Hello,

Our remote-handling research group needs a bomb disposal robot with an arm, driven by radio, for experiments and exercises with dummy parcels. We'll build one, this year, in our own workshop. It must be cheap: student labour costs us little, but parts have to come out of a small grant.

The parcels are cardboard boxes of 250 × 110 × 110 mm, and the arm must carry 0.5 kg. It should take them across the 110 mm width without crushing them, so no more than 50 N of squeeze. The grip has to reach the floor 350 mm ahead of the front wheels, rise to 600 mm, and swing 40 degrees to either side while the vehicle stands still.

We drive indoors and on dry paved yards, through doors 750 mm wide and up wheelchair ramps of 1 in 12. It should manage 0.3 m/s and also creep up to a parcel. Parked, it may be 1.6 m long and 0.9 m high, and two people lift it into a van, so 35 kg at most. Our chargers are for 12 V lead batteries, and we'd like half an hour of mixed work per charge. Our handset speaks to a 433 MHz serial radio module.

If power or radio fails, the vehicle must stop and the arm must stay where it is. We want a stop button on the machine that cuts the motors and keeps them off until someone deliberately resets it. Students stand close by, so fingers must be kept out of places where the machinery could draw them in.

We have the usual shop: welding, saws, lathes, mills, a press brake and plastic printers. Local firms do laser cutting, casting, gear cutting, moulding, plating and circuit boards, and there are good dealers in car, bicycle and bearing parts.

Regards,
Remote Handling Group

**Design reasoning**

**What the ramp and the parcel ask for**

I start with weight. My budget is 24 kg, but adding up the pieces gives about 27.5 kg, so I size with that: 270 N. A ramp of 1 in 12 takes 22 N, rolling perhaps 8 N more, and a start at 1 m/s² another 27 N, so the drive must push nearly 60 N. The payload is only 5 N. The arm will mostly carry itself, and its real load cases are stalled motors when the gripper meets a wall or the floor.

One cheap motor should serve everywhere. Car worm gearmotors suit: 12 V, about 60:1, and the worm holds a load without current, so the arm needs no brakes. I buy six of one frame size. Two wound for the drive give 5.2 N·m at 28 rpm; four slower ones give 7 N·m at 24 rpm.

**Three wheels, and a frame that climbs**

Four wheels that skid round corners would need no steering gear. But turning on the spot resists with roughly 0.6 × 270 × 0.76 / 2 = 62 N·m, or 130 N a side at 480 mm track. That is 16 N·m at a 125 mm wheel, against 5.2 N·m from each motor. So I steer two front wheels and drive one rear wheel, which needs no differential.

One drive motor gives 5.2 / 0.125 = 42 N, too little to start on the ramp. Two give 83 N. Each has its own 05B chain, 1:1, to a keyed 15 mm axle. A stalled motor pulls 17 / 0.0218 = 780 N, well below the 4.4 kN or so that the chain bears. The motors slide in slots to tension the chains.

The steering motor reaches about 90 mm above the front axle line. A level frame at the height of the rear axle would leave 8 mm there, and raising it all would lift battery and boards as well. I tilt the frame 9 degrees instead, which gives 128 mm, and keep the kingpins plumb. The price is a tilted slewing axis, so the arm reaches a little lower at the sides.

**An arm with its weight near the shoulder**

A boom with a powered elbow is the obvious arm. Its 0.8 kg motor would sit 437 mm out and cost 3.4 N·m at the shoulder, and a wrist motor would have to keep the fingers pointing down. I fix the corner at 102 degrees and let the gripper slide along a short leg. A rope winch drives it, with its motor's weight about 185 mm out, for about 1.5 N·m.

At the worst reach I estimate 10 N·m from rail and gripper, 4 from the payload and 8 from the boom: 22 N·m. Steering, slew and shoulder each use a 12-tooth pinion of module 2 against a toothed sector:

- Steering, 72 teeth: 38 N·m rated. Tyre scrub at standstill needs perhaps 10.
- Slew, 120 teeth: 63 N·m. The tilt asks for 22 × sin 9° = 3.4.
- Shoulder, 96 teeth: 50 N·m against 22.

A stalled motor puts 20 / 0.012 = 1670 N on a tooth, about 1670 / (5 × 2 × 0.37) = 450 MPa at the root. Mild steel would yield. Wear plate of 450 HB yields at about 1200 MPa, and the laser cuts its teeth with the outline, so no gear blank is needed.

If the gripper jams sideways, slew stall bends the boom with up to 180 N·m. A 25 mm tube with 1.5 mm wall sees about 180 MPa from that. With the fingers low, the same push also twists it, with some 100 MPa of shear, and together they make √(180² + 3 × 100²) = 250 MPa, past the 235 of S235. The operator mustn't stall the slew against a wall, but with students close by that rule isn't enough. Before release, the slew motor's current must be limited so that it stalls at half its torque: that halves both stresses and leaves 90 N·m against the 3.4 needed, though how fast the limit acts has to be tested. If the gripper is pushed into the floor or catches under a ledge, at most the shoulder's 144 N·m reaches the 15 mm slew shaft: 144 / 0.33 = 435 MPa. So the shaft is tempered 42CrMo4, which yields at about 650 MPa in bar thick enough for its flange.

The winch could pull more than its rope likes. Its drum is clamped between friction facings and slips at 450 N, a third of what the 1.5 mm rope bears. One rope lifts; the other returns through a sheath and pulls the rail down, with a spring to keep the loop taut. An aluminium bar runs in four acetal pads.

**Fingers that spare cardboard**

A small gearmotor turns an 8 mm screw, whose nut pushes two fingers through links. The pads stand parallel at 110 mm, the width of the parcel. A series resistor limits closing to 110 N at the nut. That is 55 N a side, 2.7 N·m at each finger's pivot, and over 84 mm about 33 N at the pad. Opening has full torque, so that a stuck grip lets go.

**Making one of it**

For a single robot, tooling is out. The frame is sawn square tube and laser-cut S235, MIG welded and painted. Welding moves things, so holes that fix gear centres come afterwards: steering and shoulder motors are located by a jig in the pivot's bore, and the slew motor's seat is bored in one set-up with the slew bearing's. No mesh is then set by hand. Pins and spacers are turned, gripper blocks milled from aluminium, and guards printed in PETG. Wheels, bearings, chains, rod ends and switchgear are bought.

**Current, leads and stopping**

With every motor at its rating the draw is 2 × 5.6 + 4 × 4.8 + 1 = 31 A, so the main fuse is 40 A. The 7 Ah battery lies low under the cover. The stop button drops a self-holding relay, and with it the contactor; releasing the button doesn't bring them back, only reset does. The contactor also needs a live radio signal. Limit switches break the relay coils directly, with hard stops behind them.

The arm's leads are clamped on both sides of each joint, with a loop for the slew and a bow for the shoulder. An energy chain takes the gripper's leads over the slide.

**Putting it together**

Frame, pedestal, turret and boom are welded first. Then come slew bearings, motor and turret, the steering and front wheels, and the rear drive. Battery and boards go on before the arm, to weight the tail. Clutch, rail and gripper are built on the bench. Last I reeve the ropes and wire up. For service the cover lifts off four screws, and the chain guards come off in halves with the wheel in place.

**Against the brief**

- Payload 0.5 kg: met on paper, with about twice the shoulder torque needed. At a friction of 0.5 the pads hold 2 × 0.5 × 33 = 33 N against 5; their grip on cardboard is still to be tried.
- Parcel of 110 mm: met; the pads open to 153 mm at their upper edge and 169 at the tips.
- Squeeze under 50 N: about 33 N worked out; to be tested.
- Floor reach 350 mm ahead of the wheels: met, about 400.
- Height 600 mm: met, about 690 straight ahead and 660 at the ends of the slew.
- Swing 40 degrees: met, 45 each way.
- Speed 0.3 m/s: 0.37 at rated load; creep by pulsing. To be tested.
- Ramp: torque is ample, grip isn't. With the arm out I estimate only a quarter of the weight on the driven wheel, some 67 N, or 40 N of grip against 30 needed to keep going and nearly 60 for a brisk start. The 10 N to spare allow only 0.36 m/s², so the soft start, now half a second, must stretch to about 1.5 s on ramps. Climb forwards with the arm drawn in; to be tested.
- Door 750 mm: met, 580 straight and under 670 at full lock.
- Parked size: met, about 1,440 long and 770 high.
- Mass 35 kg: met by estimate at 27.5, though over my own budget.
- 12 V supply and 433 MHz radio: the supply is met with a 12 V lead battery. A 433 MHz serial module is fitted, but I must ask which type the group's handset pairs with.
- Half an hour: to be tested; it allows perhaps 8 A on average.
- Stop, reset and holding without power: provided; to be tested, the worms under vibration too. Loss of radio drops the contactor; the delay has to be set and measured.
- Fingers: partly missed. Chains, pinions, drum and the shoulder's stop slot are guarded, but sector teeth, the slew's stop slot, rope runs and gripper links stay open. All four need covers before release, and the one over the shoulder's teeth must ride on the boom, because the pinion climbs them; their clearance over the full travel, and their weight on the arm, have to be worked out. The model still lacks these covers and the slew motor's current limit.
- Cheap: not costed; the six large motors are car parts and nothing needs a mould. The parts list must be priced before ordering, and set against the grant, whose size I have to ask.

Other weak spots stay open. A front wheel that meets a kerb at full speed loads its knuckle to an estimated 195 MPa of 235, so kerbs are out of bounds until its welds are worked out for that blow and tested. The boards are open, which suits dry days only. The arm has no encoders and the robot no camera, so the operator works by eye.

design.py (build123d, millimetres) builds the pieces and their assembly, and ends with product, the parts list, where each made piece names the folder of its shop programs. Its other words: bodies: what moves as one, the first standing still; joins: how the copies of a body hold; joints: a tree, each at 0 in the pose drawn; stops: copies that meet at the end of a range; loops: pins that close a linkage; couples: gears, screws, belts and cables; rolls: how it runs on the floor; springs: their two ends; cables: drawn only; order: each copy with the way it comes from, and how far; show: about six seconds of the product at work; along: threaded on before the wire is fixed; bends: pressed aside as the other moves; yearly: how many are made in a year; spec: the ratings, loads, sizes and flows of such a product; drives: what moves each axis; tools: tool points with their payload. Part 1 of 5:

FILE: design.py
"""Three-wheeled bomb disposal robot: a welded tricycle with a slewing boom, a rope slide and a screw gripper."""

from math import acos, asin, cos, degrees, hypot, pi, radians, sin, tan

from build123d import *


# ---------------------------------------------------------------- sizes
TYRE_R, TYRE_W, RIM_R, RIM_W, BEAD_R = 125, 100, 83, 92, 76
WHEELBASE, TRACK = 760, 480
PITCH = 9  # the frame rises toward the front
SLEW_POSE, BOOM_POSE = -5, 3

# Stock, and the clearance hole of each screw
TUBE, WALL, HEAVY_WALL = 25, 1.2, 1.5
THIN, SHEET, PLATE, THICK = 1.5, 2, 3, 4
CLEAR = {2: 2.4, 3: 3.4, 4: 4.5, 5: 5.5, 6: 6.6, 8: 8.5, 10: 10.5}
PILOT = {2.9: 2.2, 4.2: 3.3}  # for tapping screws
WASHER = 1.6  # ISO 7089 M6
TAP_RUN = 2  # a blind hole is drilled so much deeper than its thread
VENT = 4  # lets the air out of a tube that is welded shut

# Frame: x forward from the rear axle, z square to the rails
RAIL_FROM, RAIL_TO, RAIL_Y, RAIL_UNDER = 80, 785, 92.5, 8
RAIL_TOP, RAIL_MID, INSIDE = RAIL_UNDER + TUBE, RAIL_UNDER + TUBE / 2, RAIL_Y - TUBE / 2
CROSS_AT = (245, 633, RAIL_TO - TUBE / 2)
GUSSET_L = 120

# Worm gearmotor: z along the output shaft from the mounting face, x toward the can
GEARBOX_R, BOSS_H, GEARBOX_BACK, WORM_OFFSET, WORM_DEPTH = 34, 10, 36, 33, 23
WORM_R, WORM_WHEEL_R, WORM_RATIO = 5.8, 27, 60
CAN_FROM, CAN_TO, CAN_R, CAN_FLATS = 42, 130, 28, 40
MOUNT_R, MOUNT_ANGLES, MOUNT_HOLE = 24, (30, 150, 270), 13  # three M6 on a 48 circle
NOSE_D, NOSE_H, NOSE_HOLE = 16, 2.5, 16.05  # the pilot that locates an axis motor
SOCKET_X, SOCKET_DEPTH = 29, 46
SHAFT_D, SHAFT_FLATS, SHAFT_SEAT, SHAFT_END, SEAT_PLAY = 10, 7.5, 9, 20, 0.1
HUB_END = SHAFT_END + 0.2

# Rear drive: 05B chain to ISO 606, 1:1; each motor as (chain pitches from the axle, direction, droop of the can)
CHAIN_PITCH, SPROCKET_TEETH, SPROCKET_W, SPROCKET_OUT = 8, 17, 2.8, 15
CHAIN_ROLLER, CHAIN_INSIDE, CHAIN_OUTSIDE, CHAIN_PLATE, CHAIN_PIN = 5, 3, 6.4, 7.1, (2.3, 8.6)  # the pins pass 2 mm from the heads of the motor's screws
SPROCKET_R = CHAIN_PITCH / 2 / sin(pi / SPROCKET_TEETH)
NEAR_DRIVE, FAR_DRIVE = (17.5, 43, 6), (22.5, 22.2, 4)
SLACKEN, TAKE_UP = 1, 5  # each motor slides along its chain, to fit it and to take up 2 % of wear
AXLE_D, AXLE_L, DRIVE_HUB, KEY, KEY_L, KEY_DEPTH, AXLE_SLOT, END_THREAD = 15, 196, 90, 5, 125, 3, 22, 17  # key to DIN 6885
JOURNAL = AXLE_D - 0.03
FLANGE_L, FLANGE_W, FLANGE_BOSS, FLANGE_H, FLANGE_HOLES, FLANGE_BASE = 67, 42, 40, 13, 53, 6.5  # flange bearing KFL002
INSERT_D, RING_FROM, RING_TO, SET_SCREW_Z = 32, 2, 18.5, 15  # its insert
RELAY_R, RELAY_FROM, RELAY_TO, RELAY_LEAN = 16, 52, 128, 40
TIE_AT, TIE_W, TIE_T = (58, 120), 9, 1.5
GUARD_R, GUARD_WALL, GUARD_H, GUARD_GAP, GUARD_HUB, GUARD_BOSS = 31, 2, 23, 4, 16, 5
GUARD_TRIM = 3  # the far guard is so much shorter round the axle, where the chain cannot sag
NEAR_BOSSES, FAR_BOSSES = (100, 120), (5, 60)  # from the axle, where a driver gets past the motor

# Pivots of steering and shoulder: a pin in two flanged bushes
BLOCK, BLOCK_L, PIVOT_D, PIVOT_THREAD = 25, 46, 12, 8
BUSH_D, BUSH_L, BUSH_FLANGE_D, BUSH_FLANGE = 16, 12, 22, 2
FORK = BLOCK_L / 2 + BUSH_FLANGE + 0.3  # half the room between the cheeks
PIN_HEAD_D, PIN_HEAD, PIN_SOCKET, SOCKET_L, PIN_TAIL, PIN_HOLE, HEAD_RELIEF = 18, 9, 6, 4, 16, 8.05, 0.5

# Sector drives, module 2, greased: a pinion of 12 on each; teeth as (full circle, first angle, last angle)
# A stalled motor puts 1670 N on a tooth: 450 MPa at its root, in wear plate that yields at 1200
MODULE, PRESSURE, SHIFT, BACKLASH, PINION_TEETH = 2, 20, 0.4, 0.12, 12
STEER_TEETH, SLEW_TEETH, SHOULDER_TEETH = (72, -45, 45), (120, -84, 39), (96, 11, 83)
SECTOR_T, SECTOR_BACKLASH = 5, 0.2
SECTOR_OUT = 14  # from a motor's mounting face to its sector
STEER_END, SLEW_END, SHOULDER_ENDS = 35, 45, (-7, 46)
# Hard stops lie 5.6 degrees past the limit switches, at the ends of an arc slot
# On slew and shoulder the head of an M10 cap screw on a steel bush runs in it
SLEW_STOP_R, SHOULDER_STOP_R, STOP_BOSS = 46, 48, 20
STOP_THREAD, STOP_BORE, STOP_D, STOP_L, STOP_SLOT, STOP_OVER = 10, 10.2, 16, 12, 17, 5
SHOULDER_STOP_AT = degrees(asin((TUBE + STOP_BOSS) / 2 / SHOULDER_STOP_R))
# The steering's stop is a dowel in the sector's own plane, between pivot and pinion, so that a stall hardly bends the Pitman pin; its slot is too narrow for a finger
STOP_POST, STOP_POST_L, STOP_PIN, STOP_PIN_L, DOWEL_PRESS = 16, 36, 8, 24, 0.02
TRIP_R, TRIP_PIN, TRIP_PIN_L, TRIP_SLOT = 32, 6, 28, 8  # a second dowel reaches through the steering plate to the switches

# Limit switches: subminiature, with a simulated roller; x from the lever's hinge to its roller, y toward the striker
SWITCH_HOLES, SWITCH_BACK, SWITCH_T, TAG_END, ROLLER_X, ROLLER_R = 9.5, 2, 6.4, 8.5, 6, 1.3
ROLLER_FREE, ROLLER_TRIPS, ROLLER_HELD = 11.8, 8.7, 7.7  # it trips within 0.8; the striker passes beside the case, and holds it down as far as the hard stop
STOP_LEAD, TRIP_LEAD, STRIKER_LEAD = 3.2, 2, 2.8  # how far each striker is short of the roller when the switch trips
BRACKET_SCREWS, BRACKET_W, BRACKET_SET = ((-14.5, -2), (-14.5, -12)), 9, 1.2  # each bracket slides so far toward or from its striker

# Guards of the sector drives: a hood over each pinion, with its feet counted from the sector, and a cover over the shoulder's stop slot
HOOD_R, HOOD_WALL, HOOD_H, HOOD_GAP, HOOD_MOUTH, HOOD_PEAK = 16, 2, 23.5, 4.5, 10, 6
HOOD_FEET, SHOULDER_HOOD_FEET, HOOD_FEET_R, PILLAR_D = (90, 180), (159, 256), 27, 9
SLOT_COVER_W, SLOT_COVER_H, SLOT_COVER_FEET = 24, 11, (42, 50)  # feet as radius and angle from its middle

# Front axle: plumb, with x from the axle line and z from the wheel centres
KINGPIN_Y, KNUCKLE_W, KNUCKLE_LOWER_W, KNUCKLE_T, KNUCKLE_WEB, KNUCKLE_NOSE = 150, 40, 22, 5, 22, 12
ARM_PIN, PITMAN_PIN, PITMAN_X = (95, 24), (84, 13), (TUBE + BLOCK) / 2
STOP_POST_X = -(TUBE + STOP_POST) / 2
STUB_D, STUB_COLLAR, STUB_THREAD, STUB_TAIL, STUB_RELIEF, FRONT_HUB = 12, 17, 10, 17, 3, 50
STUB_PLAY, STUB_SHORT = 0.02, 0.5  # the wheel slides on, and the nut clamps its inner rings
WHEEL_BEARING, BEARING_PRESS = (12, 32, 10), 0.02  # 6201
BALL_W, ROD_L, ROD_END_L = 12, 120, 36  # M8 rod ends to ISO 12240-4
STEER_FACE, STEER_SLOT, NUT_SOCKET = FORK + SECTOR_T + SECTOR_OUT, 330, 22

# Pedestal and turret
SLEW_AT, PEDESTAL_H, PEDESTAL_W, PEDESTAL_BACK, PEDESTAL_FRONT = 668, 110, 94, 25, 47
BASE_TOP = RAIL_TOP + PLATE
SLEW_FACE = BASE_TOP + PEDESTAL_H
FLOOR = SLEW_FACE + SECTOR_OUT
FLOOR_TOP = FLOOR + SECTOR_T
SLEW_MOTOR_AT, UPPER_BEARING_TURN, SLEW_COLLAR, SLEW_SPIGOT = -30, 120, 20, 16
SLEW_FLANGE_D, SLEW_FLANGE_T, SLEW_BOLT_R, WEB_X, SLEW_FLOAT = 46, 7, 18, -22, 0.5  # four M6 take the arm's moment
SLEW_BEARING, BEARING_PROUD, DRIVER_HOLE = (15, 32, 9), 2.5, 12  # 6002; its outer ring stands in the bore of the pedestal's top
HOUSING_R, HOUSING_T, HOUSING_LIP, HOUSING_EARS, HOUSING_EAR_R = 20, 9, 28, 30, 7
KEY_SLOT_R, KEY_SLOT_AT = 72, -72
STRUT_Y, STRUT_W, STRUT_TOP, STRUT_FOOT = 12, 16, 118, 132
SHOULDER_H, UPRIGHT, UPRIGHT_TOP, CHEEK_W, WEB_H, NUT_ACCESS = 240, 30, 358, 44, 48, 20

# Boom: x along it from the shoulder
BOOM_L, CORNER, LEG, LEG_L, LEG_RISE = 437, 102, 35, 278, 22
DOUBLER_W, DOUBLER_L = 33, 48  # leads the boom's moment into the leg's side walls
SHOULDER_MOTOR_AT, SHOULDER_MOTOR_DROOP, WINCH_AT = 29, 17, (128, 122)
BOOM_PLATE = [(22, -8), (205, -8), (212, 34), (300, 44), (338, 56), (338, 72), (268, 80), (178, 108), (171, 187), (110, 189),
              (106, 146), (84, 148), (56, 138), (90, 104), (58, 82), (0, 60), (0, 34), (22, 22)]  # its heel closes the stop slot from inside
BOOM_PLATE_HOLES = [(120, 177), (161, 175), (77, 134), (327, 64), (281, 58), (167, 24)]
PLUG_AT, PLUG_L, PLUG_HOLES = 330, 44, 34

# Winch, with z as on its gearmotor's shaft: a disc spring clamps the drum between two facings with 780 N,
# and the nut is set so that it slips at 450 N on the rope, a third of what the rope bears
CLUTCH_D, CLUTCH_PLAY, CLUTCH_FLANGE, CLUTCH_POCKET, CLUTCH_END, FACING, SLIP_PULL = 20, 0.05, 4, 13, 70, 2, 450
CLUTCH_NUT_H = 9.6  # shaft nut GUK M20 x 1
WINCH_BEARING, BRIDGE_POSTS, BRIDGE_R, BRIDGE_RIM = (17, 26, 5), (165, 328), 37, 5  # a 6803 in a bridge on two posts carries the hub's outer end
KEYWAY_W, KEYWAY_DEPTH, KEYWAY_L = 4, 1.4, 17
DISC_SPRING, SPRING_FITTED = (20.4, 40, 1), 1.8  # DIN 2093 C 40, 2.3 high when free
DRUM_R, DRUM_RIM, DRUM_L, DRUM_GROOVES, GROOVE_W, ROPE = 15, 19, 38, (23, 45), 8, 1.5  # five turns side by side
NIPPLE_D, NIPPLE_DEPTH, NIPPLE_OFF = 5, 5.5, 2.3
DRUM_FROM = SHAFT_SEAT + CLUTCH_FLANGE + FACING
PRESSURE_AT = DRUM_FROM + DRUM_L + FACING
KEEPER_GAP, KEEPER_T = 0.7, 2  # guard and keepers stand nearer to the rims than the rope is thick
GUARD_MOUTH, GUARD_FEET, GUARD_FEET_R = (-40, 62), (210, 305), 27
LUG_W, RETURN_FALL, RETURN_RUN, LOWER_LUG_Z = 12, 5, 47, -195
ADJUSTER_END, ADJUSTER_SOCKET, SHEATH_D, ROPE_BORE = 18, 8, 5, 2.5
TENSION_SPRING, TENSION_FREE, TENSION_FITTED, TENSION_TRAVEL = (9, 1.2, 6), 20, 15, 3  # outside, wire, coils: 37 N on the sheath
FERRULE_D, FERRULE_HEAD, FERRULE_CUP = 9, 9, 7

# Slide: z up the leg from its top, x forward from its middle
SLIDE_ENDS = (-60, 140)
PAD_AT, PAD_L, PAD_T, PAD_BACK, PAD_FRONT, PAD_PLAY, PAD_BOLTS = (-11, -268), 20, 12, -16, 38, 0.15, (-8, 9)
PAD_PINS, PIN_PLAY, PIN_THREAD = (8, 10), 0.03, 12  # a pin and a pulley's axle locate each pair of pads
PAD_STACK = LEG + 2 * PAD_T
PULLEY_R, PULLEY_RIM, PULLEY_W, PULLEY_PLAY, AXLE_COLLAR_D, AXLE_COLLAR = 17, 19, 6, 0.2, 16, 4.3
PULLEY_END = AXLE_COLLAR + PULLEY_W + 2 * PULLEY_PLAY
ROPE_Y = PAD_STACK / 2 + AXLE_COLLAR + PULLEY_PLAY + PULLEY_W / 2
LUG_REACH = ROPE_Y - LEG / 2
EYE_T, EYE_L, EYE_BARREL = 1.5, 13, 4
BAR_X, BAR_W, EAR_Z, EAR_L = 29, 44, -179.5, 29  # the ear meets the pads 4 mm past either limit switch; going down, the rubber buffer takes the last 2
STRIKER_Y, STRIKER_D, STRIKER_L, STRIKER_NOSE, STRIKER_SPIGOT = 22.5, 8, 20, 2, 5  # its coned end rides over a switch's roller
CHANNEL_X, CHANNEL_D, CHANNEL_W, CHANNEL_T, CHANNEL_TOP, CHANNEL_FOOT = BAR_X + THICK, 58, 30, 1.2, 76, -365
CHANNEL_HOLES = [(61, 7), (47, -10), (57, -29), (57, -73), (59, -127), (73, -129), (61, -151), (65, -174), (68, -202), (67, -223), (66, -242)]
BAR_BOLTS = (-55, -215)
CROSS_PLATE, CROSS_PLATE_W, BUFFER_X = (-4, 129), 42, 8

# Gripper, in the frame of the slide
SCREW_X, SCREW_D, SCREW_LEAD, SCREW_TOP, SCREW_L = 57, 8, 2, 74, 500  # Tr8x2
GRIP_MOTOR_D, GRIP_MOTOR_OFFSET, GRIP_MOTOR_CIRCLE, GRIP_SHAFT, GRIP_MOTOR_L, SINK_D = 37, 7, 31, 6, 84, 6.9
SUPPRESSOR, SUPPRESSOR_Z = (14, 20, 9), 36
GEAR_MODULE, GEAR_TEETH, GEAR_W, GEAR_L, GEAR_HUB, GEAR_SCREW_Z, GRIP_FLAT = 1, 18, 6, 12, 15, 9, 2.5
GRIP_MOTOR_X, GEAR_Z = SCREW_X + GEAR_MODULE * GEAR_TEETH, SCREW_TOP - GEAR_L
HEAD_H, HEAD_POCKET, HEAD_FLOOR, BLOCK_THREAD, HEAD_SCREWS = 24, 22, 9, 10, ((39.5, -8), (39.5, 8))
HEAD_BUSH_D, HEAD_BUSH_L = 10, 8
THRUST_Z, THRUST_H, THRUST_SCREW_Y, THRUST_BEARING, THRUST_LIP, BOND_GAP = -348, 10, 8.5, (8, 22, 7), 19, 0.03  # 608
COLLAR_D, COLLAR_L = 18, 10
GUIDE_X, GUIDE_D, GUIDE_L, OPEN_STOP_D, OPEN_STOP_PRESS, OPEN_OVER = 76, 6, 100, 10, 0.08, 1.1
TAIL_W, ROLLER_OFF = 10, 3  # the crosshead's tail presses each roller so far from its middle
NUT_Z, NUT_H, NUT_PIN_Y, NUT_TAIL, GRIP_ENDS = -402, 14, 14, 89, (-23, 16)  # from shut to 169 between the jaws' tips
NUT_BODY, NUT_FLANGE, NUT_SCREWS = 10.2, 3.5, ((0, -8), (0, 8))  # flanged nut Tr8x2
FINGER_PIVOT, FINGER_ELBOW, FINGER_FOOT, FINGER_T, FINGER_W = (20, -452), (52, -436), -496, 15, 11
JAW_TOP, JAW_TIP, JAW_BACK, JAW_T, JAW_SCREWS = -472, -548, 27, 5, (-478, -490)
FINGER_PIN, LINK_PIN, LINK_W, FINGER_PAD_W, FINGER_PAD_L, PALM_R = 6, 5, 12, 38, 24, 10
BOX, BOX_BACK = (250, 110, 110), 40
JAW_Y = BOX[1] / 2 + PLATE

# Electrics
COVER_FROM, COVER_TO, COVER_W, COVER_TOP, SKIRT = 147, 385, 240, 116, 28
COVER_POSTS, POST_D, POST_THREAD = ((182, -RAIL_Y), (218, RAIL_Y), (365, -RAIL_Y), (365, RAIL_Y)), 12, 12
POST_XS, POST_ACCESS = sorted({x for x, _ in COVER_POSTS}), 11
TRAY_TOP = RAIL_TOP + SHEET
POST_L = COVER_TOP - THIN - TRAY_TOP
BATTERY, BATTERY_AT, STRAP_W = (151, 94, 65), (300, 12), 25  # 12 V 7 Ah, lying on its side
TAB_W, TAB_H = 50, 18  # a tab at each end of the battery
PANEL_Y, PANEL_H, RESET_X, STOP_BUTTON_X, MAIN_SWITCH_X, PANEL_Z = 114, 48, 236, 268, 322, 61
FUSE_AT, CONTACTOR_AT, BUS_AT, FUSE_HOLES, CONTACTOR_TAB = (163, -46), (178, 28), (192, -46), 46, 22
LOGIC_FUSE_AT, FUSE_CASE, FUSE_TAB, CLIP_H = (345, 83), (14, 22, 20), 17, 7
DECK_FROM, DECK_TO, DECK_BOLTS = 390, 628, (402, 612)
BOARD, BOARD_T, BOARD_AT, BOARD_HOLES = (116, 120), 1.6, ((449, 45), (566, 45)), (51, (-55, -20, 30))
CONTROLLER_W, LOW_STANDOFF, HIGH_STANDOFF, RADIO_AT = 60, 10, 35, (36, 8)
CHANNELS, LIMIT_PLUG_Y, SUPPLY_PLUG, CONTROL_PLUG = (-31, 0, 31), 26.5, (-20, -51), (-39, 46)  # on a relay board
MOTOR_PLUGS = ((-22.7, -26), (22, 42), (33.7, -26))
LOGIC_PLUG, STOP_PLUG, RESET_PLUG, COIL_PLUG, SIGNAL_PLUG, PULSE_PLUG = (-42, 14), (-42, -24), (-32, -24), (-5, -24), (17, 14), (17, -3.8)  # on the controller
DRIVE_SUPPLY_PLUG, DRIVE_PLUG, DRIVE_PULSE_PLUG = (0, -22), (38, 9), (0, 24)  # on the drive board
RELAY_LEVEL = RAIL_TOP + PLATE + LOW_STANDOFF
CONTROLLER_LEVEL = RELAY_LEVEL + BOARD_T + HIGH_STANDOFF

# The arm's leads are gripped on both sides of each joint: by a clamp on the pedestal, a gland in the turret, a clamp under the boom, and clamps at both ends of an energy chain
LOOM_D, PAIR_D, CLAMP_T, CLAMP_W, CLAMP_TAB = 12, 6, 1, 10, 5.5
PEDESTAL_CLAMP, BOOM_CLAMP, GLAND_D, GLAND_L, GLAND_THREAD = (-25, 105), (95, 6), 20, 22, 10
LOOM = ((-2.5, 1), (2.5, 1), (0, 4.1), (-3, -3.1), (3, -3.1), (0, -2.2))  # where its six leads lie in the bundle
CARRIER_Y, CARRIER_ENDS, CARRIER_TURN, CARRIER, CARRIER_END_L = 58, (-130, -170), -217, (14, 10), 20  # the energy chain, outside ropes and ear
CARRIER_SCREWS, CARRIER_CLAMP, ARM_SCREWS, ARM_W = ((0, 5), (0, 15)), 35, ((-61, 21), (-49, 21)), 14  # on a carrier arm, from the chain's end

UP = (Align.CENTER, Align.CENTER, Align.MIN)
DOWN = (Align.CENTER, Align.CENTER, Align.MAX)
XP, XN, YP, YN, ZP, ZN = (1, 0, 0), (-1, 0, 0), (0, 1, 0), (0, -1, 0), (0, 0, 1), (0, 0, -1)


# ---------------------------------------------------------------- geometry that several pieces share
def polar(r, angle, about=(0, 0)):
    return about[0] + r * cos(radians(angle)), about[1] + r * sin(radians(angle))


def centres(teeth):
    """From the axis of a sector to the axis of its pinion."""
    return MODULE * (teeth[0] + PINION_TEETH) / 2


def drive_centre(drive):
    return polar(drive[0] * CHAIN_PITCH, drive[1])


def guard_span(drive):
    return drive[0] * CHAIN_PITCH + TAKE_UP


def guard_screws(drive, bosses, side):
    """Where the screws of a half guard go through the dropout; side 1 is above the chain."""
    return [polar(side * (GUARD_R + GUARD_BOSS), drive[1] + 90, polar(s, drive[1])) for s in bosses]


def from_motor(drive, bosses):
    return [guard_span(drive) - s for s in bosses]


def outline(points, radius=0):
    """A closed outline with rounded corners."""
    with BuildSketch() as sketch:
        with BuildLine():
            Polyline(*points, close=True)
        make_face()
        if radius:
            fillet(sketch.vertices(), radius)
    return facing_up(sketch.sketch)


def facing_up(sketch):
    face = sketch.face()
    return face if face.normal_at().Z > 0 else -face


def lathed(profile):
    """The solid that a profile of (radius, z) sweeps about z."""
    with BuildPart() as part:
        with BuildSketch(Plane.XZ):
            add(outline(profile))
        revolve(axis=Axis.Z)
    return part.part


def ring(bore, outside, z0, z1):
    return lathed([(bore / 2, z0), (outside / 2, z0), (outside / 2, z1), (bore / 2, z1)])


def holes(points, d):
    """A sketch of round discs, to be cut as holes or added as bosses."""
    with BuildSketch() as sketch:
        with Locations(*points):
            Circle(d / 2)
    return sketch.sketch


def bore(start, direction, d, depth, core=None):
    """A round hole from a point; with core it is blind, and the tap drill runs on to its point."""
    profile = [(0, 0), (d / 2, 0), (d / 2, depth), (0, depth)]
    if core:
        profile[-1:] = [(core / 2, depth), (core / 2, depth + TAP_RUN), (0, depth + TAP_RUN + 0.3 * core)]
    return lathed(profile).moved(Location(Plane(start, z_dir=direction)))


def square_tube(size, wall):
    with BuildSketch() as sketch:
        RectangleRounded(size, size, 1.5 * wall)
        RectangleRounded(size - 2 * wall, size - 2 * wall, 0.5 * wall, mode=Mode.SUBTRACT)
    return sketch.sketch


def fold(middle, direction, width, height, t):
    """A flange that leaves a sheet lying on z = 0 at middle, and bends up with an inner radius of t."""
    with BuildPart() as part:
        plane = Plane((*middle, 0), x_dir=direction, z_dir=Vector(direction).cross(Vector(ZP)))
        with BuildSketch(plane):
            with Locations((0, 2 * t)):
                Circle(2 * t)
                Circle(t, mode=Mode.SUBTRACT)
            Rectangle(2 * t, 2 * t, align=Align.MIN, mode=Mode.INTERSECT)
            with Locations((t, 2 * t)):
                Rectangle(t, height - 2 * t, align=Align.MIN)
        extrude(amount=width / 2, both=True)
    return part.part


def two_flats(play=0.0):
    with BuildSketch() as sketch:
        Circle((SHAFT_D + play) / 2)
        Rectangle(2 * SHAFT_D, SHAFT_FLATS + play, mode=Mode.INTERSECT)
    return sketch.sketch


def mount_holes(centre, turn, sense=1):
    """The screws of a gearmotor whose can points along turn; sense -1 if it is seen from behind."""
    return [polar(MOUNT_R, turn + sense * a, centre) for a in MOUNT_ANGLES]


def motor_mount(centre, turn, sense=1, nose=NOSE_HOLE):
    with BuildSketch() as sketch:
        add(holes([centre], nose))
        add(holes(mount_holes(centre, turn, sense), CLEAR[6]))
    return sketch.sketch


def wedge(radius, first, last):
    """Covers a circle of that radius between two angles."""
    return outline([(0, 0), *[polar(2 * radius, a) for a in (first, (first + last) / 2, last)]])


def stop_slot(radius, first, last, about=(0, 0), width=STOP_SLOT):
    with BuildSketch() as sketch:
        with BuildLine(mode=Mode.PRIVATE) as path:
            CenterArc(about, radius, first - STOP_OVER, last - first + 2 * STOP_OVER)
        SlotArc(path.edge(), width)
    return sketch.sketch


def switch_seat(striker, heading, radius, hand):
    """Where a limit switch lies whose roller is held down by a striker that passes along heading; hand is 1 on its right, and -1 on its left, turned over."""
    return Location(polar(radius + ROLLER_HELD, heading - 90 * hand, polar(-ROLLER_X, heading, striker)), heading) * Rot(90 - 90 * hand, 0, 0)


def arc_seats(radius, d, lead, first, last, about=(0, 0)):
    """Both switches of a sector, outside the arc of its striker."""
    ends = [(a + s * degrees(lead / radius), s) for a, s in ((first, -1), (last, 1))]
    return [switch_seat(polar(radius, a, about), a + 90 * s, d / 2, s) for a, s in ends]


def on_seats(seats, points):
    return [tuple((seat * Pos(*p)).position)[:2] for seat in seats for p in points]


def hood_screws(centre, toward, feet, sense=1):
    """The screws of a pinion's hood whose sector lies along toward; sense -1 if it is seen from the motor."""
    return [polar(HOOD_FEET_R, toward - sense * a, centre) for a in feet]


def clamp_screw(d):
    """From the middle of a cable clamp to its screw."""
    return d / 2 + CLAMP_T + CLAMP_TAB


def tooth_edges(teeth, shift, numbers, module=MODULE, backlash=BACKLASH, round_roots=False):
    """Involute teeth, number 0 on +x, from the root before the first to the root after the last."""
    pitch = module * teeth / 2
    base, root, tip = pitch * cos(radians(PRESSURE)), pitch + module * (shift - 1.25), pitch + module * (shift + 1)
    involute = lambda r: tan(acos(base / r)) - acos(base / r)
    thickness = module * (pi / 2 + 2 * shift * tan(radians(PRESSURE))) - backlash
    half = lambda r: degrees(thickness / 2 / pitch + involute(pitch) - involute(max(r, base)))
    foot = root + module / 4 if round_roots else root
    start, edges = max(base, foot), []
    radii = (start, (start + tip) / 2, tip)
    for n in numbers:
        middle = n * 360 / teeth
        rise, fall = [polar(r, middle - half(r)) for r in radii], [polar(r, middle + half(r)) for r in radii[::-1]]
        feet = polar(foot, middle - half(foot)), polar(foot, middle + half(foot))
        if edges:
            edges.append(Edge.make_three_point_arc(edges[-1] @ 1, polar(root, middle - 180 / teeth), feet[0]) if round_roots else Edge.make_line(edges[-1] @ 1, feet[0]))
        if start > foot:
            edges.append(Edge.make_line(feet[0], rise[0]))
        edges += [Edge.make_three_point_arc(*rise), Edge.make_line(rise[2], fall[0]), Edge.make_three_point_arc(*fall)]
        if start > foot:
            edges.append(Edge.make_line(fall[2], feet[1]))
    return edges


def gear_face(teeth, shift, module=MODULE):
    edges = tooth_edges(teeth, shift, range(teeth), module)
    return facing_up(Face(Wire(edges + [Edge.make_line(edges[-1] @ 1, edges[0] @ 0)])))


def sector(teeth, back):
    """A toothed fan whose outline returns through the points of back."""
    count, first, last = teeth
    edges = tooth_edges(count, -SHIFT, range(round(first * count / 360), round(last * count / 360) + 1), backlash=SECTOR_BACKLASH, round_roots=True)
    corners = [edges[-1] @ 1, *back, edges[0] @ 0]
    return facing_up(Face(Wire(edges + [Edge.make_line(a, b) for a, b in zip(corners, corners[1:])])))


GUARD_SCREWS = [guard_screws(NEAR_DRIVE, NEAR_BOSSES, 1) + guard_screws(NEAR_DRIVE, from_motor(NEAR_DRIVE, NEAR_BOSSES), -1),
                guard_screws(FAR_DRIVE, FAR_BOSSES, 1) + guard_screws(FAR_DRIVE, FAR_BOSSES, -1)]
STEER_MOTOR = (PITMAN_X - centres(STEER_TEETH), 0)
SLEW_MOTOR = polar(centres(SLEW_TEETH), SLEW_MOTOR_AT)
SHOULDER_MOTOR = polar(centres(SHOULDER_TEETH), SHOULDER_MOTOR_AT)
SHOULDER_SLOT = [SHOULDER_STOP_AT + a for a in SHOULDER_ENDS]
SWITCH_SCREWS = [(s * SWITCH_HOLES / 2, -SWITCH_BACK) for s in (-1, 1)]
STEER_SEATS = arc_seats(TRIP_R, TRIP_PIN, TRIP_LEAD, -STEER_END, STEER_END, (PITMAN_X, 0))
SLEW_SEATS = arc_seats(SLEW_STOP_R, STOP_D, STOP_LEAD, -SLEW_END, SLEW_END)
SHOULDER_SEATS = arc_seats(SHOULDER_STOP_R, STOP_D, STOP_LEAD, *SHOULDER_SLOT)
# on the leg's far face, with y pointing down the leg
SLIDE_SEATS = [switch_seat((BAR_X - STRIKER_L, -EAR_Z - end - s * STRIKER_LEAD), -90 * s, 0, s) for end, s in zip(SLIDE_ENDS, (-1, 1))]
# on the palm plate's inner face, with y pointing down the rail
GRIP_SEATS = [Location(polar(NUT_H / 2 + ROLLER_TRIPS, a, (0, -NUT_Z - end)), a + 90) * Pos(ROLLER_OFF - ROLLER_X, 0) for end, a in zip(GRIP_ENDS, (90, 270))]
STEER_HOOD_SCREWS = hood_screws(STEER_MOTOR, 0, HOOD_FEET, -1)
SLEW_HOOD_SCREWS = hood_screws(SLEW_MOTOR, SLEW_MOTOR_AT + 180, HOOD_FEET)
SHOULDER_HOOD_SCREWS = hood_screws(SHOULDER_MOTOR, SHOULDER_MOTOR_AT + 180, SHOULDER_HOOD_FEET)
SLOT_MIDDLE = sum(SHOULDER_SLOT) / 2
SLOT_COVER_BOLTS = [polar(SLOT_COVER_FEET[0], SLOT_MIDDLE + s * SLOT_COVER_FEET[1]) for s in (-1, 1)]
BRIDGE_SCREWS, BRIDGE_POST_L = [polar(BRIDGE_R, a) for a in BRIDGE_POSTS], CLUTCH_END - PLATE
ARM_TAPPED = [*CARRIER_SCREWS, (-clamp_screw(PAIR_D), CARRIER_CLAMP)]
ARM_HOLES = [[(CARRIER_Y + x, end + y) for x, y in ARM_SCREWS] for end in CARRIER_ENDS]  # on the leg and on the rail
UNDER_RAIL = WHEELBASE * tan(radians(PITCH)) + RAIL_UNDER / cos(radians(PITCH))  # above the front axle
DROP_L = UNDER_RAIL - TUBE / 2
BEAM_L = 2 * KINGPIN_Y - BLOCK
BOOM_END = BOOM_L + LEG_RISE * tan(radians(CORNER - 90)) - (LEG / 2 + PLATE) / cos(radians(CORNER - 90))
STUB_SEAT = TRACK / 2 - FRONT_HUB / 2 - KINGPIN_Y - KNUCKLE_WEB - KNUCKLE_T
UPPER_BEARING_HOLES = [polar(s * HOUSING_EARS, UPPER_BEARING_TURN) for s in (-1, 1)]
LOWER_BEARING_HOLES = [(0, s * FLANGE_HOLES / 2) for s in (-1, 1)]
SLEW_BOLTS = [polar(SLEW_BOLT_R, a) for a in range(45, 360, 90)]
SHOULDER_STOP = polar(SHOULDER_STOP_R, SHOULDER_STOP_AT)
DRUM_GUARD_HOLES = [polar(GUARD_FEET_R, -a, WINCH_AT) for a in GUARD_FEET]
NIPPLES = [(s, z - s * (GROOVE_W / 2 + NIPPLE_OFF)) for s, z in zip((-1, 1), DRUM_GROOVES)]
FERRULE_NOSE = TENSION_FITTED + ADJUSTER_SOCKET - TENSION_TRAVEL
OPEN_STOP_L = THRUST_Z - THRUST_H / 2 - (NUT_Z + GRIP_ENDS[1] + OPEN_OVER + NUT_H / 2)
GRIP_MOTOR_HOLES = [polar(GRIP_MOTOR_CIRCLE / 2, a, (GRIP_MOTOR_OFFSET, 0)) for a in (0, 120, 240)]
BOARD_POINTS = [(s * BOARD_HOLES[0], y) for y in BOARD_HOLES[1] for s in (-1, 1)]
CONTROLLER_Y = (BOARD_HOLES[1][1] + BOARD_HOLES[1][2]) / 2
CONTROLLER_POINTS = [(x, y - CONTROLLER_Y) for x, y in BOARD_POINTS[2:]]
HEAD_Z, CHANNEL_FRONT = CHANNEL_TOP - HEAD_H / 2, CHANNEL_X + CHANNEL_D
HEAD_SCREW_Z = (HEAD_FLOOR - HEAD_H) / 2
BLOCK_SCREWS = [(0, HEAD_Z + HEAD_SCREW_Z), (-THRUST_SCREW_Y, THRUST_Z), (THRUST_SCREW_Y, THRUST_Z)]
PAD_GROOVE = (THICK + 2 * PAD_PLAY, (BAR_W - LEG) / 2 + 2 * PAD_PLAY)
FINGER_HOLES = [(s * FINGER_PIVOT[0], FINGER_PIVOT[1]) for s in (-1, 1)]
LINK_L = hypot(FINGER_ELBOW[0] - NUT_PIN_Y, FINGER_ELBOW[1] - NUT_Z)
LINK_GRIP, FINGER_GRIP = FINGER_T + 2 * SHEET + 0.6, CHANNEL_FRONT + PLATE - BAR_X + 0.6
SPACER_LS = (SCREW_X - FINGER_T / 2 - CHANNEL_X - 0.3, CHANNEL_FRONT - SCREW_X - FINGER_T / 2 - 0.3)
CLIPS = {LINK_PIN: (4, 9, 0.7), FINGER_PIN: (5, 11, 0.7)}  # DIN 6799: groove, outside, thickness


# ---------------------------------------------------------------- frame
def make_frame_rail():
    with BuildPart() as part:
        extrude(Plane.YZ.offset(RAIL_FROM) * square_tube(TUBE, WALL), RAIL_TO - RAIL_FROM)
        for x in POST_XS:  # the post's screw goes in through the wide hole
            add(bore((x, 0, 0), ZP, CLEAR[5], TUBE), mode=Mode.SUBTRACT)
            add(bore((x, 0, 0), ZN, POST_ACCESS, TUBE), mode=Mode.SUBTRACT)
        for x in DECK_BOLTS:
            add(bore((x, 0, 0), ZP, PILOT[4.2], TUBE), mode=Mode.SUBTRACT)
    return part.part


def make_cross_member():
    with BuildPart() as part:
        extrude(Plane.XZ * square_tube(TUBE, WALL), INSIDE, both=True)
        add(bore((0, 0, -TUBE / 2), ZP, VENT, TUBE / 2), mode=Mode.SUBTRACT)
    return part.part


def make_drop_post():
    """Stands plumb on the front beam; its top is mitred to the rail."""
    with BuildPart() as part:
        extrude(square_tube(TUBE, WALL), DROP_L + TUBE)
        split(bisect_by=Plane((0, 0, DROP_L), z_dir=(-sin(radians(PITCH)), 0, cos(radians(PITCH)))), keep=Keep.BOTTOM)
        add(bore((0, -TUBE / 2, TUBE), YP, VENT, TUBE / 2), mode=Mode.SUBTRACT)
    return part.part


def make_front_beam():
    with BuildPart() as part:
        extrude(Plane.XZ * square_tube(TUBE, HEAVY_WALL), BEAM_L / 2, both=True)
        add(bore((0, 0, -TUBE / 2), ZP, VENT, TUBE / 2), mode=Mode.SUBTRACT)
    return part.part


def make_gusset():
    rail = lambda x: (x, UNDER_RAIL + x * tan(radians(PITCH)))
    corner, tail = rail(-TUBE / 2), rail(-TUBE / 2 - GUSSET_L)
    with BuildPart() as part:
        with BuildSketch():
            add(outline([corner, tail, (tail[0], tail[1] - 8), (corner[0] - 10, TUBE / 2 + 4), (corner[0], TUBE / 2 + 4)]))
        extrude(amount=THIN)
    return part.part


def dropout(drive, sense, screws):
    """Carries a flange bearing and, in slots, a drive motor, and closes the chain guard; the axle goes up into its slot."""
    motor = polar((TAKE_UP - SLACKEN) / 2, drive[1], drive_centre(drive))
    x, y, reach = *polar(guard_span(drive), drive[1]), GUARD_R + GUARD_WALL + 1
    with BuildPart() as part:
        with BuildSketch():
            add(outline([(-38, -16), (44, -16), (RAIL_FROM + 10, RAIL_UNDER + 5), (x + reach, RAIL_UNDER + 5), (x + reach, y + 18), (x + 18, y + reach),
                         (x - 18, y + reach), (x - 45, y - 12), (20, 24), (-38, 16)], 6))
            with Locations((x / 2, y / 2)):
                SlotCenterToCenter(hypot(x, y), 2 * (GUARD_R + GUARD_WALL), rotation=drive[1])
            add(holes(screws, 2 * GUARD_BOSS + 4))
            add(holes(screws, CLEAR[4]), mode=Mode.SUBTRACT)
            with Locations((0, -15)):
                SlotCenterToCenter(30, AXLE_SLOT, rotation=90, mode=Mode.SUBTRACT)
            add(holes([(-FLANGE_HOLES / 2, 0), (FLANGE_HOLES / 2, 0)], 6), mode=Mode.SUBTRACT)
            for points, d in (([motor], MOUNT_HOLE), (mount_holes(motor, 180 + drive[2], sense), CLEAR[6])):
                with Locations(*points):
                    SlotCenterToCenter(SLACKEN + TAKE_UP, d, rotation=drive[1], mode=Mode.SUBTRACT)
        extrude(amount=PLATE)
    return part.part


def make_near_dropout():
    return dropout(NEAR_DRIVE, -1, GUARD_SCREWS[0])


def make_far_dropout():
    return dropout(FAR_DRIVE, 1, GUARD_SCREWS[1])


def half_guard(drive, bosses, trims=(0, 0)):
    """Slides over one run of the chain."""
    span, outside = guard_span(drive), GUARD_R + GUARD_WALL
    first, last, seats = trims[0], span - trims[1], [(s, GUARD_R + GUARD_BOSS) for s in bosses]
    with BuildPart() as part:
        with BuildSketch():
            with Locations(((first + last) / 2, 0)):
                SlotCenterToCenter(last - first, 2 * outside)
            add(holes([(0, 0), (span, 0)], 2 * GUARD_HUB), mode=Mode.SUBTRACT)
        extrude(amount=GUARD_H - GUARD_GAP)
        with BuildSketch(Plane.XY.offset(GUARD_WALL)):
            with Locations(((first + last) / 2, 0)):
                SlotCenterToCenter(last - first, 2 * GUARD_R)
        extrude(amount=GUARD_H, mode=Mode.SUBTRACT)
        split(bisect_by=Plane((0, 0.2, 0), z_dir=YP))
        extrude(holes(seats, 2 * GUARD_BOSS - 0.4), GUARD_H)
        for x, y in seats:
            add(bore((x, y, GUARD_H), ZN, PILOT[4.2], 12), mode=Mode.SUBTRACT)
    return part.part


def make_near_guard():
    return half_guard(NEAR_DRIVE, NEAR_BOSSES)


def make_lower_far_guard():
    return half_guard(FAR_DRIVE, FAR_BOSSES, (GUARD_TRIM, 0))


def make_upper_far_guard():
    return half_guard(FAR_DRIVE, from_motor(FAR_DRIVE, FAR_BOSSES), (0, GUARD_TRIM))


def make_steering_plate(nose=NOSE_HOLE):
    """Hangs between the gussets."""
    wide, front = RAIL_Y - THIN / 2, PITMAN_X + TRIP_R + 29
    half = [(STEER_MOTOR[0] - 33, 34), (-48, 44), (-36, wide), (-TUBE / 2, wide), (-TUBE / 2, INSIDE), (8, INSIDE), (PITMAN_X, 50), (front - 26, 42), (front, 26), (front, 14), (front - 12, 8)]
    with BuildPart() as part:
        with BuildSketch():
            add(outline(half + [(x, -y) for x, y in half[::-1]]))
            add(motor_mount(STEER_MOTOR, 180, -1, nose), mode=Mode.SUBTRACT)
            with Locations(Location(STEER_MOTOR, 180 - STEER_SLOT)):
                Rectangle(60, SHAFT_D + 1, align=(Align.MIN, Align.CENTER), mode=Mode.SUBTRACT)
            add(holes([(PITMAN_X, 0)], NUT_SOCKET), mode=Mode.SUBTRACT)
            add(stop_slot(TRIP_R, -STEER_END - 2, STEER_END + 2, (PITMAN_X, 0), TRIP_SLOT), mode=Mode.SUBTRACT)
            add(holes(on_seats(STEER_SEATS, BRACKET_SCREWS), 3), mode=Mode.SUBTRACT)
            add(holes(STEER_HOOD_SCREWS, 4), mode=Mode.SUBTRACT)
        extrude(amount=PLATE)
    return part.part


def make_stop_post():
    """Welded behind the front beam."""
    with BuildPart() as part:
        Box(STOP_POST, STOP_POST, STOP_POST_L, align=DOWN)
        Hole((STOP_PIN - DOWEL_PRESS) / 2)
    return part.part


def make_pivot_block():
    with BuildPart() as part:
        Box(BLOCK, BLOCK, BLOCK_L)
        Hole(BUSH_D / 2)
    return part.part


def make_pedestal_base():
    back, front, wide = CROSS_AT[1] - SLEW_AT - 6, STRUT_FOOT + STRUT_W / 2 + 5, PEDESTAL_W / 2 + 5
    with BuildPart() as part:
        with BuildSketch():
            add(outline([(back, -wide), (PEDESTAL_FRONT + 6, -wide), (front, -20), (front, 24), (PEDESTAL_FRONT + 6, wide), (back, wide)], 4))
            Circle(SLEW_COLLAR / 2 + 1, mode=Mode.SUBTRACT)
            add(holes(LOWER_BEARING_HOLES, 6), mode=Mode.SUBTRACT)
            add(outline([(34, -36), (88, -26), (88, 26), (34, 36)], 8), mode=Mode.SUBTRACT)
        extrude(amount=PLATE)
    return part.part


def make_pedestal_wall():
    """A channel that stands on end, open to the front."""
    flat = PEDESTAL_W / 2 - 2 * THIN
    with BuildPart() as part:
        Box(PEDESTAL_H, 2 * flat, THIN, align=UP)
        with Locations((PEDESTAL_CLAMP[1] - BASE_TOP - PEDESTAL_H / 2, -PEDESTAL_CLAMP[0] - clamp_screw(LOOM_D))):
            Hole(PILOT[4.2] / 2)
        for s in (-1, 1):
            add(fold((0, s * flat), (0, s, 0), PEDESTAL_H, PEDESTAL_BACK + PEDESTAL_FRONT, THIN))
    return part.part


def make_pedestal_top(stock=0):
    """Its two bores, for the slew bearing and the motor's pilot, fix the centres of the gears; they are cut when the pedestal is welded."""
    x, y = SLEW_MOTOR
    with BuildPart() as part:
        with BuildSketch():
            add(outline([(-PEDESTAL_BACK - 5, -54), (10, -60), (70, -60), (x - 24, y - 33), (x + 20, y - 33), (x + 35, y - 10), (x + 35, y + 16),
                         (STRUT_TOP + 12, 22), (50, 60), (10, 60), (-PEDESTAL_BACK - 5, 54)], 8))
            Circle((SLEW_BEARING[1] + BOND_GAP - stock) / 2, mode=Mode.SUBTRACT)
            add(holes(UPPER_BEARING_HOLES, CLEAR[6]), mode=Mode.SUBTRACT)
            add(holes(LOWER_BEARING_HOLES, DRIVER_HOLE), mode=Mode.SUBTRACT)  # for the driver to the lower bearing's screws
            add(motor_mount(SLEW_MOTOR, 90, nose=NOSE_HOLE - stock), mode=Mode.SUBTRACT)
            add(stop_slot(SLEW_STOP_R, -SLEW_END, SLEW_END), mode=Mode.SUBTRACT)
            add(holes(on_seats(SLEW_SEATS, BRACKET_SCREWS), 3), mode=Mode.SUBTRACT)
            add(holes(SLEW_HOOD_SCREWS, 4), mode=Mode.SUBTRACT)
            add(outline([(68, -34), (116, -26), (104, 12), (68, 32)], 6), mode=Mode.SUBTRACT)
        extrude(amount=PLATE)
    return part.part


def make_pedestal_strut():
    half = STRUT_W / 2
    with BuildPart() as part:
        extrude(outline([(STRUT_FOOT - half, 0), (STRUT_FOOT + half, 0), (STRUT_TOP + half + 3, PEDESTAL_H), (STRUT_TOP - half + 3, PEDESTAL_H)]), PLATE)
    return part.part


def make_slew_bearing_housing():
    """Screwed under the pedestal's top."""
    _, outside, width = SLEW_BEARING
    ears, spread = [(s * HOUSING_EARS, 0) for s in (1, -1)], degrees(acos((HOUSING_R - HOUSING_EAR_R) / HOUSING_EARS))
    with BuildPart() as part:
        with BuildSketch():
            Circle(HOUSING_R)
            add(holes(ears, 2 * HOUSING_EAR_R))
            for ear, turn in zip(ears, (0, 180)):
                add(outline([polar(HOUSING_R, turn - spread), polar(HOUSING_EAR_R, turn - spread, ear), polar(HOUSING_EAR_R, turn + spread, ear), polar(HOUSING_R, turn + spread)]))
            Circle(HOUSING_LIP / 2, mode=Mode.SUBTRACT)
            add(holes(ears, 6), mode=Mode.SUBTRACT)
        extrude(amount=HOUSING_T)
        add(bore((0, 0, 0), ZP, outside - BEARING_PRESS, width - BEARING_PROUD), mode=Mode.SUBTRACT)
    return part.part

# ---------------------------------------------------------------- pivots, stops and pinions
def make_bush():
    """Pressed into its block; the flange takes the thrust."""
    r, seat, flange = PIVOT_D / 2, (BUSH_D + 0.05) / 2, BUSH_FLANGE_D / 2
    return lathed([(r, -BUSH_FLANGE), (flange, -BUSH_FLANGE), (flange, 0), (seat, 0), (seat, BUSH_L - 0.5), (seat - 0.5, BUSH_L), (r, BUSH_L)])


def pivot_pin(shank):
    """Its shoulder is drawn against the last cheek, so that the bushes stay free."""
    head, r, thread, root = PIN_HEAD_D / 2, (PIVOT_D - 0.1) / 2, PIVOT_THREAD / 2, PIVOT_THREAD / 2 - 1
    end, socket = shank + PIN_TAIL, PIN_SOCKET / 2
    with BuildPart() as part:
        add(lathed([(0, -PIN_HEAD), (head - 1, -PIN_HEAD), (head, 1 - PIN_HEAD), (head, 0), (r, 0), (r, shank - 0.4), (r - 0.4, shank), (thread, shank),
                    (thread, end - 1), (root, end), (0, end)]))
        add(lathed([(0, -PIN_HEAD), (socket, -PIN_HEAD), (socket, SOCKET_L + 1 - PIN_HEAD), (0, SOCKET_L + 1 + 0.6 * socket - PIN_HEAD)]), mode=Mode.SUBTRACT)
        with BuildSketch(Plane.XY.offset(-PIN_HEAD)):
            RegularPolygon(socket + 0.03, 6, major_radius=False)
        extrude(amount=SOCKET_L, mode=Mode.SUBTRACT)
    return part.part


def make_pivot_pin():
    """Both kingpins and the shoulder's pin; the head stays clear of the first cheek."""
    return pivot_pin(2 * FORK + SECTOR_T + HEAD_RELIEF)


def make_pitman_pin():
    return pivot_pin(2 * FORK)


def make_stop_bush():
    return ring(STOP_BORE, STOP_D, 0, STOP_L)


def make_switch_bracket():
    """Carries a limit switch on two tapped holes, and is set in its slot.."""
    (x, first), (_, last) = BRACKET_SCREWS
    back, side, foot = x - BRACKET_W / 2, x + BRACKET_W / 2, last - 5
    with BuildPart() as part:
        with BuildSketch():
            add(outline([(back, 5), (back, foot), (side, foot), (side, -5.5), (10, -5.5), (10, 5)], 1))
            with Locations((x, (first + last) / 2)):
                SlotCenterToCenter(first - last + 2 * BRACKET_SET, CLEAR[3], rotation=90, mode=Mode.SUBTRACT)
            add(holes(SWITCH_SCREWS, 2), mode=Mode.SUBTRACT)
        extrude(amount=SHEET)
    return part.part


def pinion_hood(feet):
    """Shuts a pinion in as far as the sector's teeth, and reaches over the mesh."""
    outside, pillars = HOOD_R + HOOD_WALL, [polar(HOOD_FEET_R, a) for a in feet]
    with BuildPart() as part:
        with BuildSketch():
            with Locations((HOOD_PEAK / 2, 0)):
                SlotCenterToCenter(HOOD_PEAK, 2 * outside)
        extrude(amount=HOOD_WALL)
        with BuildSketch():
            Circle(outside)
            with Locations(*[Rot(0, 0, a) for a in feet]):
                Rectangle(HOOD_FEET_R, PILLAR_D - 3, align=(Align.MIN, Align.CENTER))
            Circle(HOOD_R, mode=Mode.SUBTRACT)
            with Locations((HOOD_MOUTH, 0)):
                Rectangle(outside, 2 * outside, align=(Align.MIN, Align.CENTER), mode=Mode.SUBTRACT)
        extrude(amount=HOOD_H - HOOD_GAP)
        extrude(holes(pillars, PILLAR_D), HOOD_H)
        with Locations(*pillars):
            Hole(CLEAR[4] / 2)
    return part.part


def make_pinion_hood():
    """On steering and slew."""
    return pinion_hood(HOOD_FEET)


def make_shoulder_hood():
    return pinion_hood(SHOULDER_HOOD_FEET)


def make_slot_cover():
    """Keeps fingers out of the shoulder's stop slot."""
    half, pillars = SLOT_MIDDLE - SHOULDER_SLOT[0], [polar(SLOT_COVER_FEET[0], s * SLOT_COVER_FEET[1]) for s in (-1, 1)]
    with BuildPart() as part:
        extrude(stop_slot(SHOULDER_STOP_R, -half, half, width=SLOT_COVER_W), HOOD_WALL)
        with BuildSketch():
            add(stop_slot(SHOULDER_STOP_R, -half, half, width=SLOT_COVER_W))
            Circle(SHOULDER_STOP_R + 5, mode=Mode.INTERSECT)
            add(holes(pillars, PILLAR_D + 1))
            add(stop_slot(SHOULDER_STOP_R, -half, half, width=STOP_SLOT + 2), mode=Mode.SUBTRACT)
        extrude(amount=SLOT_COVER_H)
        with Locations(*pillars):
            Hole(CLEAR[3] / 2)
    return part.part


def make_pinion():
    with BuildPart() as part:
        with BuildSketch(Plane.XY.offset(SHAFT_SEAT)):
            add(gear_face(PINION_TEETH, SHIFT))
            add(two_flats(SEAT_PLAY), mode=Mode.SUBTRACT)
        extrude(amount=HUB_END - SHAFT_SEAT)
    return part.part


# ---------------------------------------------------------------- steering and axles
def make_knuckle():
    """A fork round the pivot block."""
    flat, axis = FORK - KNUCKLE_T, KNUCKLE_T + KNUCKLE_WEB
    with BuildPart() as part:
        extrude(outline([(-KNUCKLE_LOWER_W / 2, -flat), (KNUCKLE_LOWER_W / 2, -flat), (KNUCKLE_W / 2, flat), (-KNUCKLE_W / 2, flat)]), KNUCKLE_T)
        Hole(STUB_D / 2 + 0.1)
        for s, width, d in ((-1, KNUCKLE_LOWER_W, PIVOT_D), (1, KNUCKLE_W, PIN_HOLE)):
            add(fold((0, s * flat), (0, s, 0), width, axis + KNUCKLE_NOSE, KNUCKLE_T))
            add(bore((0, s * FORK, axis), (0, s, 0), d, KNUCKLE_T), mode=Mode.SUBTRACT)
    return part.part


def make_steering_arm():
    """Splayed outward, so that the inner wheel turns further."""
    x, y = ARM_PIN
    with BuildPart() as part:
        with BuildSketch():
            add(outline([(KNUCKLE_W / 2, -12), (x + 3, y - 10.6), (x - 3, y + 10.6), (KNUCKLE_W / 2, KNUCKLE_WEB - 7)]))
            add(holes([ARM_PIN], 2 * hypot(3, 10.6) + 1))
            add(holes([ARM_PIN], CLEAR[8]), mode=Mode.SUBTRACT)
        extrude(amount=SECTOR_T)
    return part.part


def make_stub_axle():
    spigot, collar, r, thread = STUB_D / 2, STUB_COLLAR / 2, (STUB_D - STUB_PLAY) / 2, STUB_THREAD / 2
    shoulder = STUB_SEAT + FRONT_HUB - STUB_SHORT
    end = shoulder + STUB_TAIL
    return lathed([(0, -KNUCKLE_T), (spigot - 0.5, -KNUCKLE_T), (spigot, 0.5 - KNUCKLE_T), (spigot, 0), (collar, 0), (collar, STUB_SEAT), (r, STUB_SEAT),
                   (r, shoulder - 0.5), (r - 0.5, shoulder), (thread - 1, shoulder), (thread - 1, shoulder + STUB_RELIEF), (thread, shoulder + STUB_RELIEF),
                   (thread, end - 1), (thread - 1, end), (0, end)])


def make_wheel_spacer():
    return ring(STUB_D + 0.5, STUB_COLLAR - 1, 0, FRONT_HUB - 2 * WHEEL_BEARING[2])


def make_pitman_sector():
    """Teeth and stop slot to the rear, along +x of the plate."""
    x, y = PITMAN_PIN
    with BuildPart() as part:
        with BuildSketch():
            add(sector(STEER_TEETH, [polar(54, 56), (6, 17), (-x + 22, 12), (-x + 22, -12), (6, -17), polar(54, -56)]))
            add(outline([(-x + 26, 12), (-x + 6, y + 11), (-x - 11, y + 11), (-x - 11, -y - 11), (-x + 6, -y - 11), (-x + 26, -12)], 8))
            Circle(PIN_HOLE / 2, mode=Mode.SUBTRACT)
            add(holes([(-x, -y), (-x, y)], CLEAR[8]), mode=Mode.SUBTRACT)
            add(holes([(-TRIP_R, 0)], TRIP_PIN - DOWEL_PRESS), mode=Mode.SUBTRACT)
            add(stop_slot(PITMAN_X - STOP_POST_X, -STEER_END, STEER_END, width=STOP_PIN + 1), mode=Mode.SUBTRACT)
        extrude(amount=SECTOR_T)
    return part.part


def make_rear_axle():
    r, end = JOURNAL / 2, AXLE_L / 2
    with BuildPart() as part:
        add(lathed([(0, -end), (r - 0.8, -end), (r, 0.8 - end), (r, end - 0.8), (r - 0.8, end), (0, end)]))
        for s in (-1, 1):
            add(bore((0, 0, s * end), (0, 0, -s), 6, END_THREAD, 5), mode=Mode.SUBTRACT)
        with BuildSketch(Plane.YZ.offset(AXLE_D / 2 - KEY_DEPTH)):
            SlotOverall(KEY_L + 0.2, KEY, rotation=90)
        extrude(amount=KEY, mode=Mode.SUBTRACT)
    return part.part


def make_axle_spacer():
    return ring(AXLE_D + 0.5, AXLE_SLOT - 2, 0, SPROCKET_OUT - SPROCKET_W / 2 + RING_FROM)


# ---------------------------------------------------------------- turret
def make_slew_sector():
    """The floor of the turret."""
    back, far = -CHEEK_W / 2 - 4, FORK + THICK + UPRIGHT + 5
    with BuildPart() as part:
        with BuildSketch():
            add(sector(SLEW_TEETH, [(26, far), (back, far), (back, -FORK - SECTOR_T - 5), (-4, -56)]))
            Circle((SLEW_SPIGOT + 0.05) / 2, mode=Mode.SUBTRACT)
            add(holes(SLEW_BOLTS, CLEAR[6]), mode=Mode.SUBTRACT)
            add(holes([(SLEW_STOP_R, 0)], CLEAR[STOP_THREAD]), mode=Mode.SUBTRACT)
            with Locations(Location(polar(KEY_SLOT_R, KEY_SLOT_AT), KEY_SLOT_AT)):  # turned over the near switch's bracket, it lets the key in
                SlotCenterToCenter(10, 4, mode=Mode.SUBTRACT)
        extrude(amount=SECTOR_T)
    return part.part


def make_slew_shaft():
    """Its collar stands on the upper bearing, and its flange is screwed to the turret."""
    r, collar, flange, spigot = JOURNAL / 2, SLEW_COLLAR / 2, SLEW_FLANGE_D / 2, SLEW_SPIGOT / 2
    foot, seat, under, top = RAIL_TOP - RING_TO - SLEW_FLOAT, SLEW_FACE + BEARING_PROUD, FLOOR - SLEW_FLANGE_T, FLOOR_TOP - 0.4
    with BuildPart() as part:
        add(lathed([(0, foot), (r - 0.8, foot), (r, foot + 0.8), (r, seat), (collar, seat), (collar, under), (flange, under), (flange, FLOOR), (spigot, FLOOR),
                    (spigot, top - 0.5), (spigot - 0.5, top), (0, top)]))
        extrude(Plane.XY.offset(under) * holes(SLEW_BOLTS, 6), SLEW_FLANGE_T, mode=Mode.SUBTRACT)
        add(bore((0, 0, foot), ZP, 6, END_THREAD, 5), mode=Mode.SUBTRACT)
    return part.part
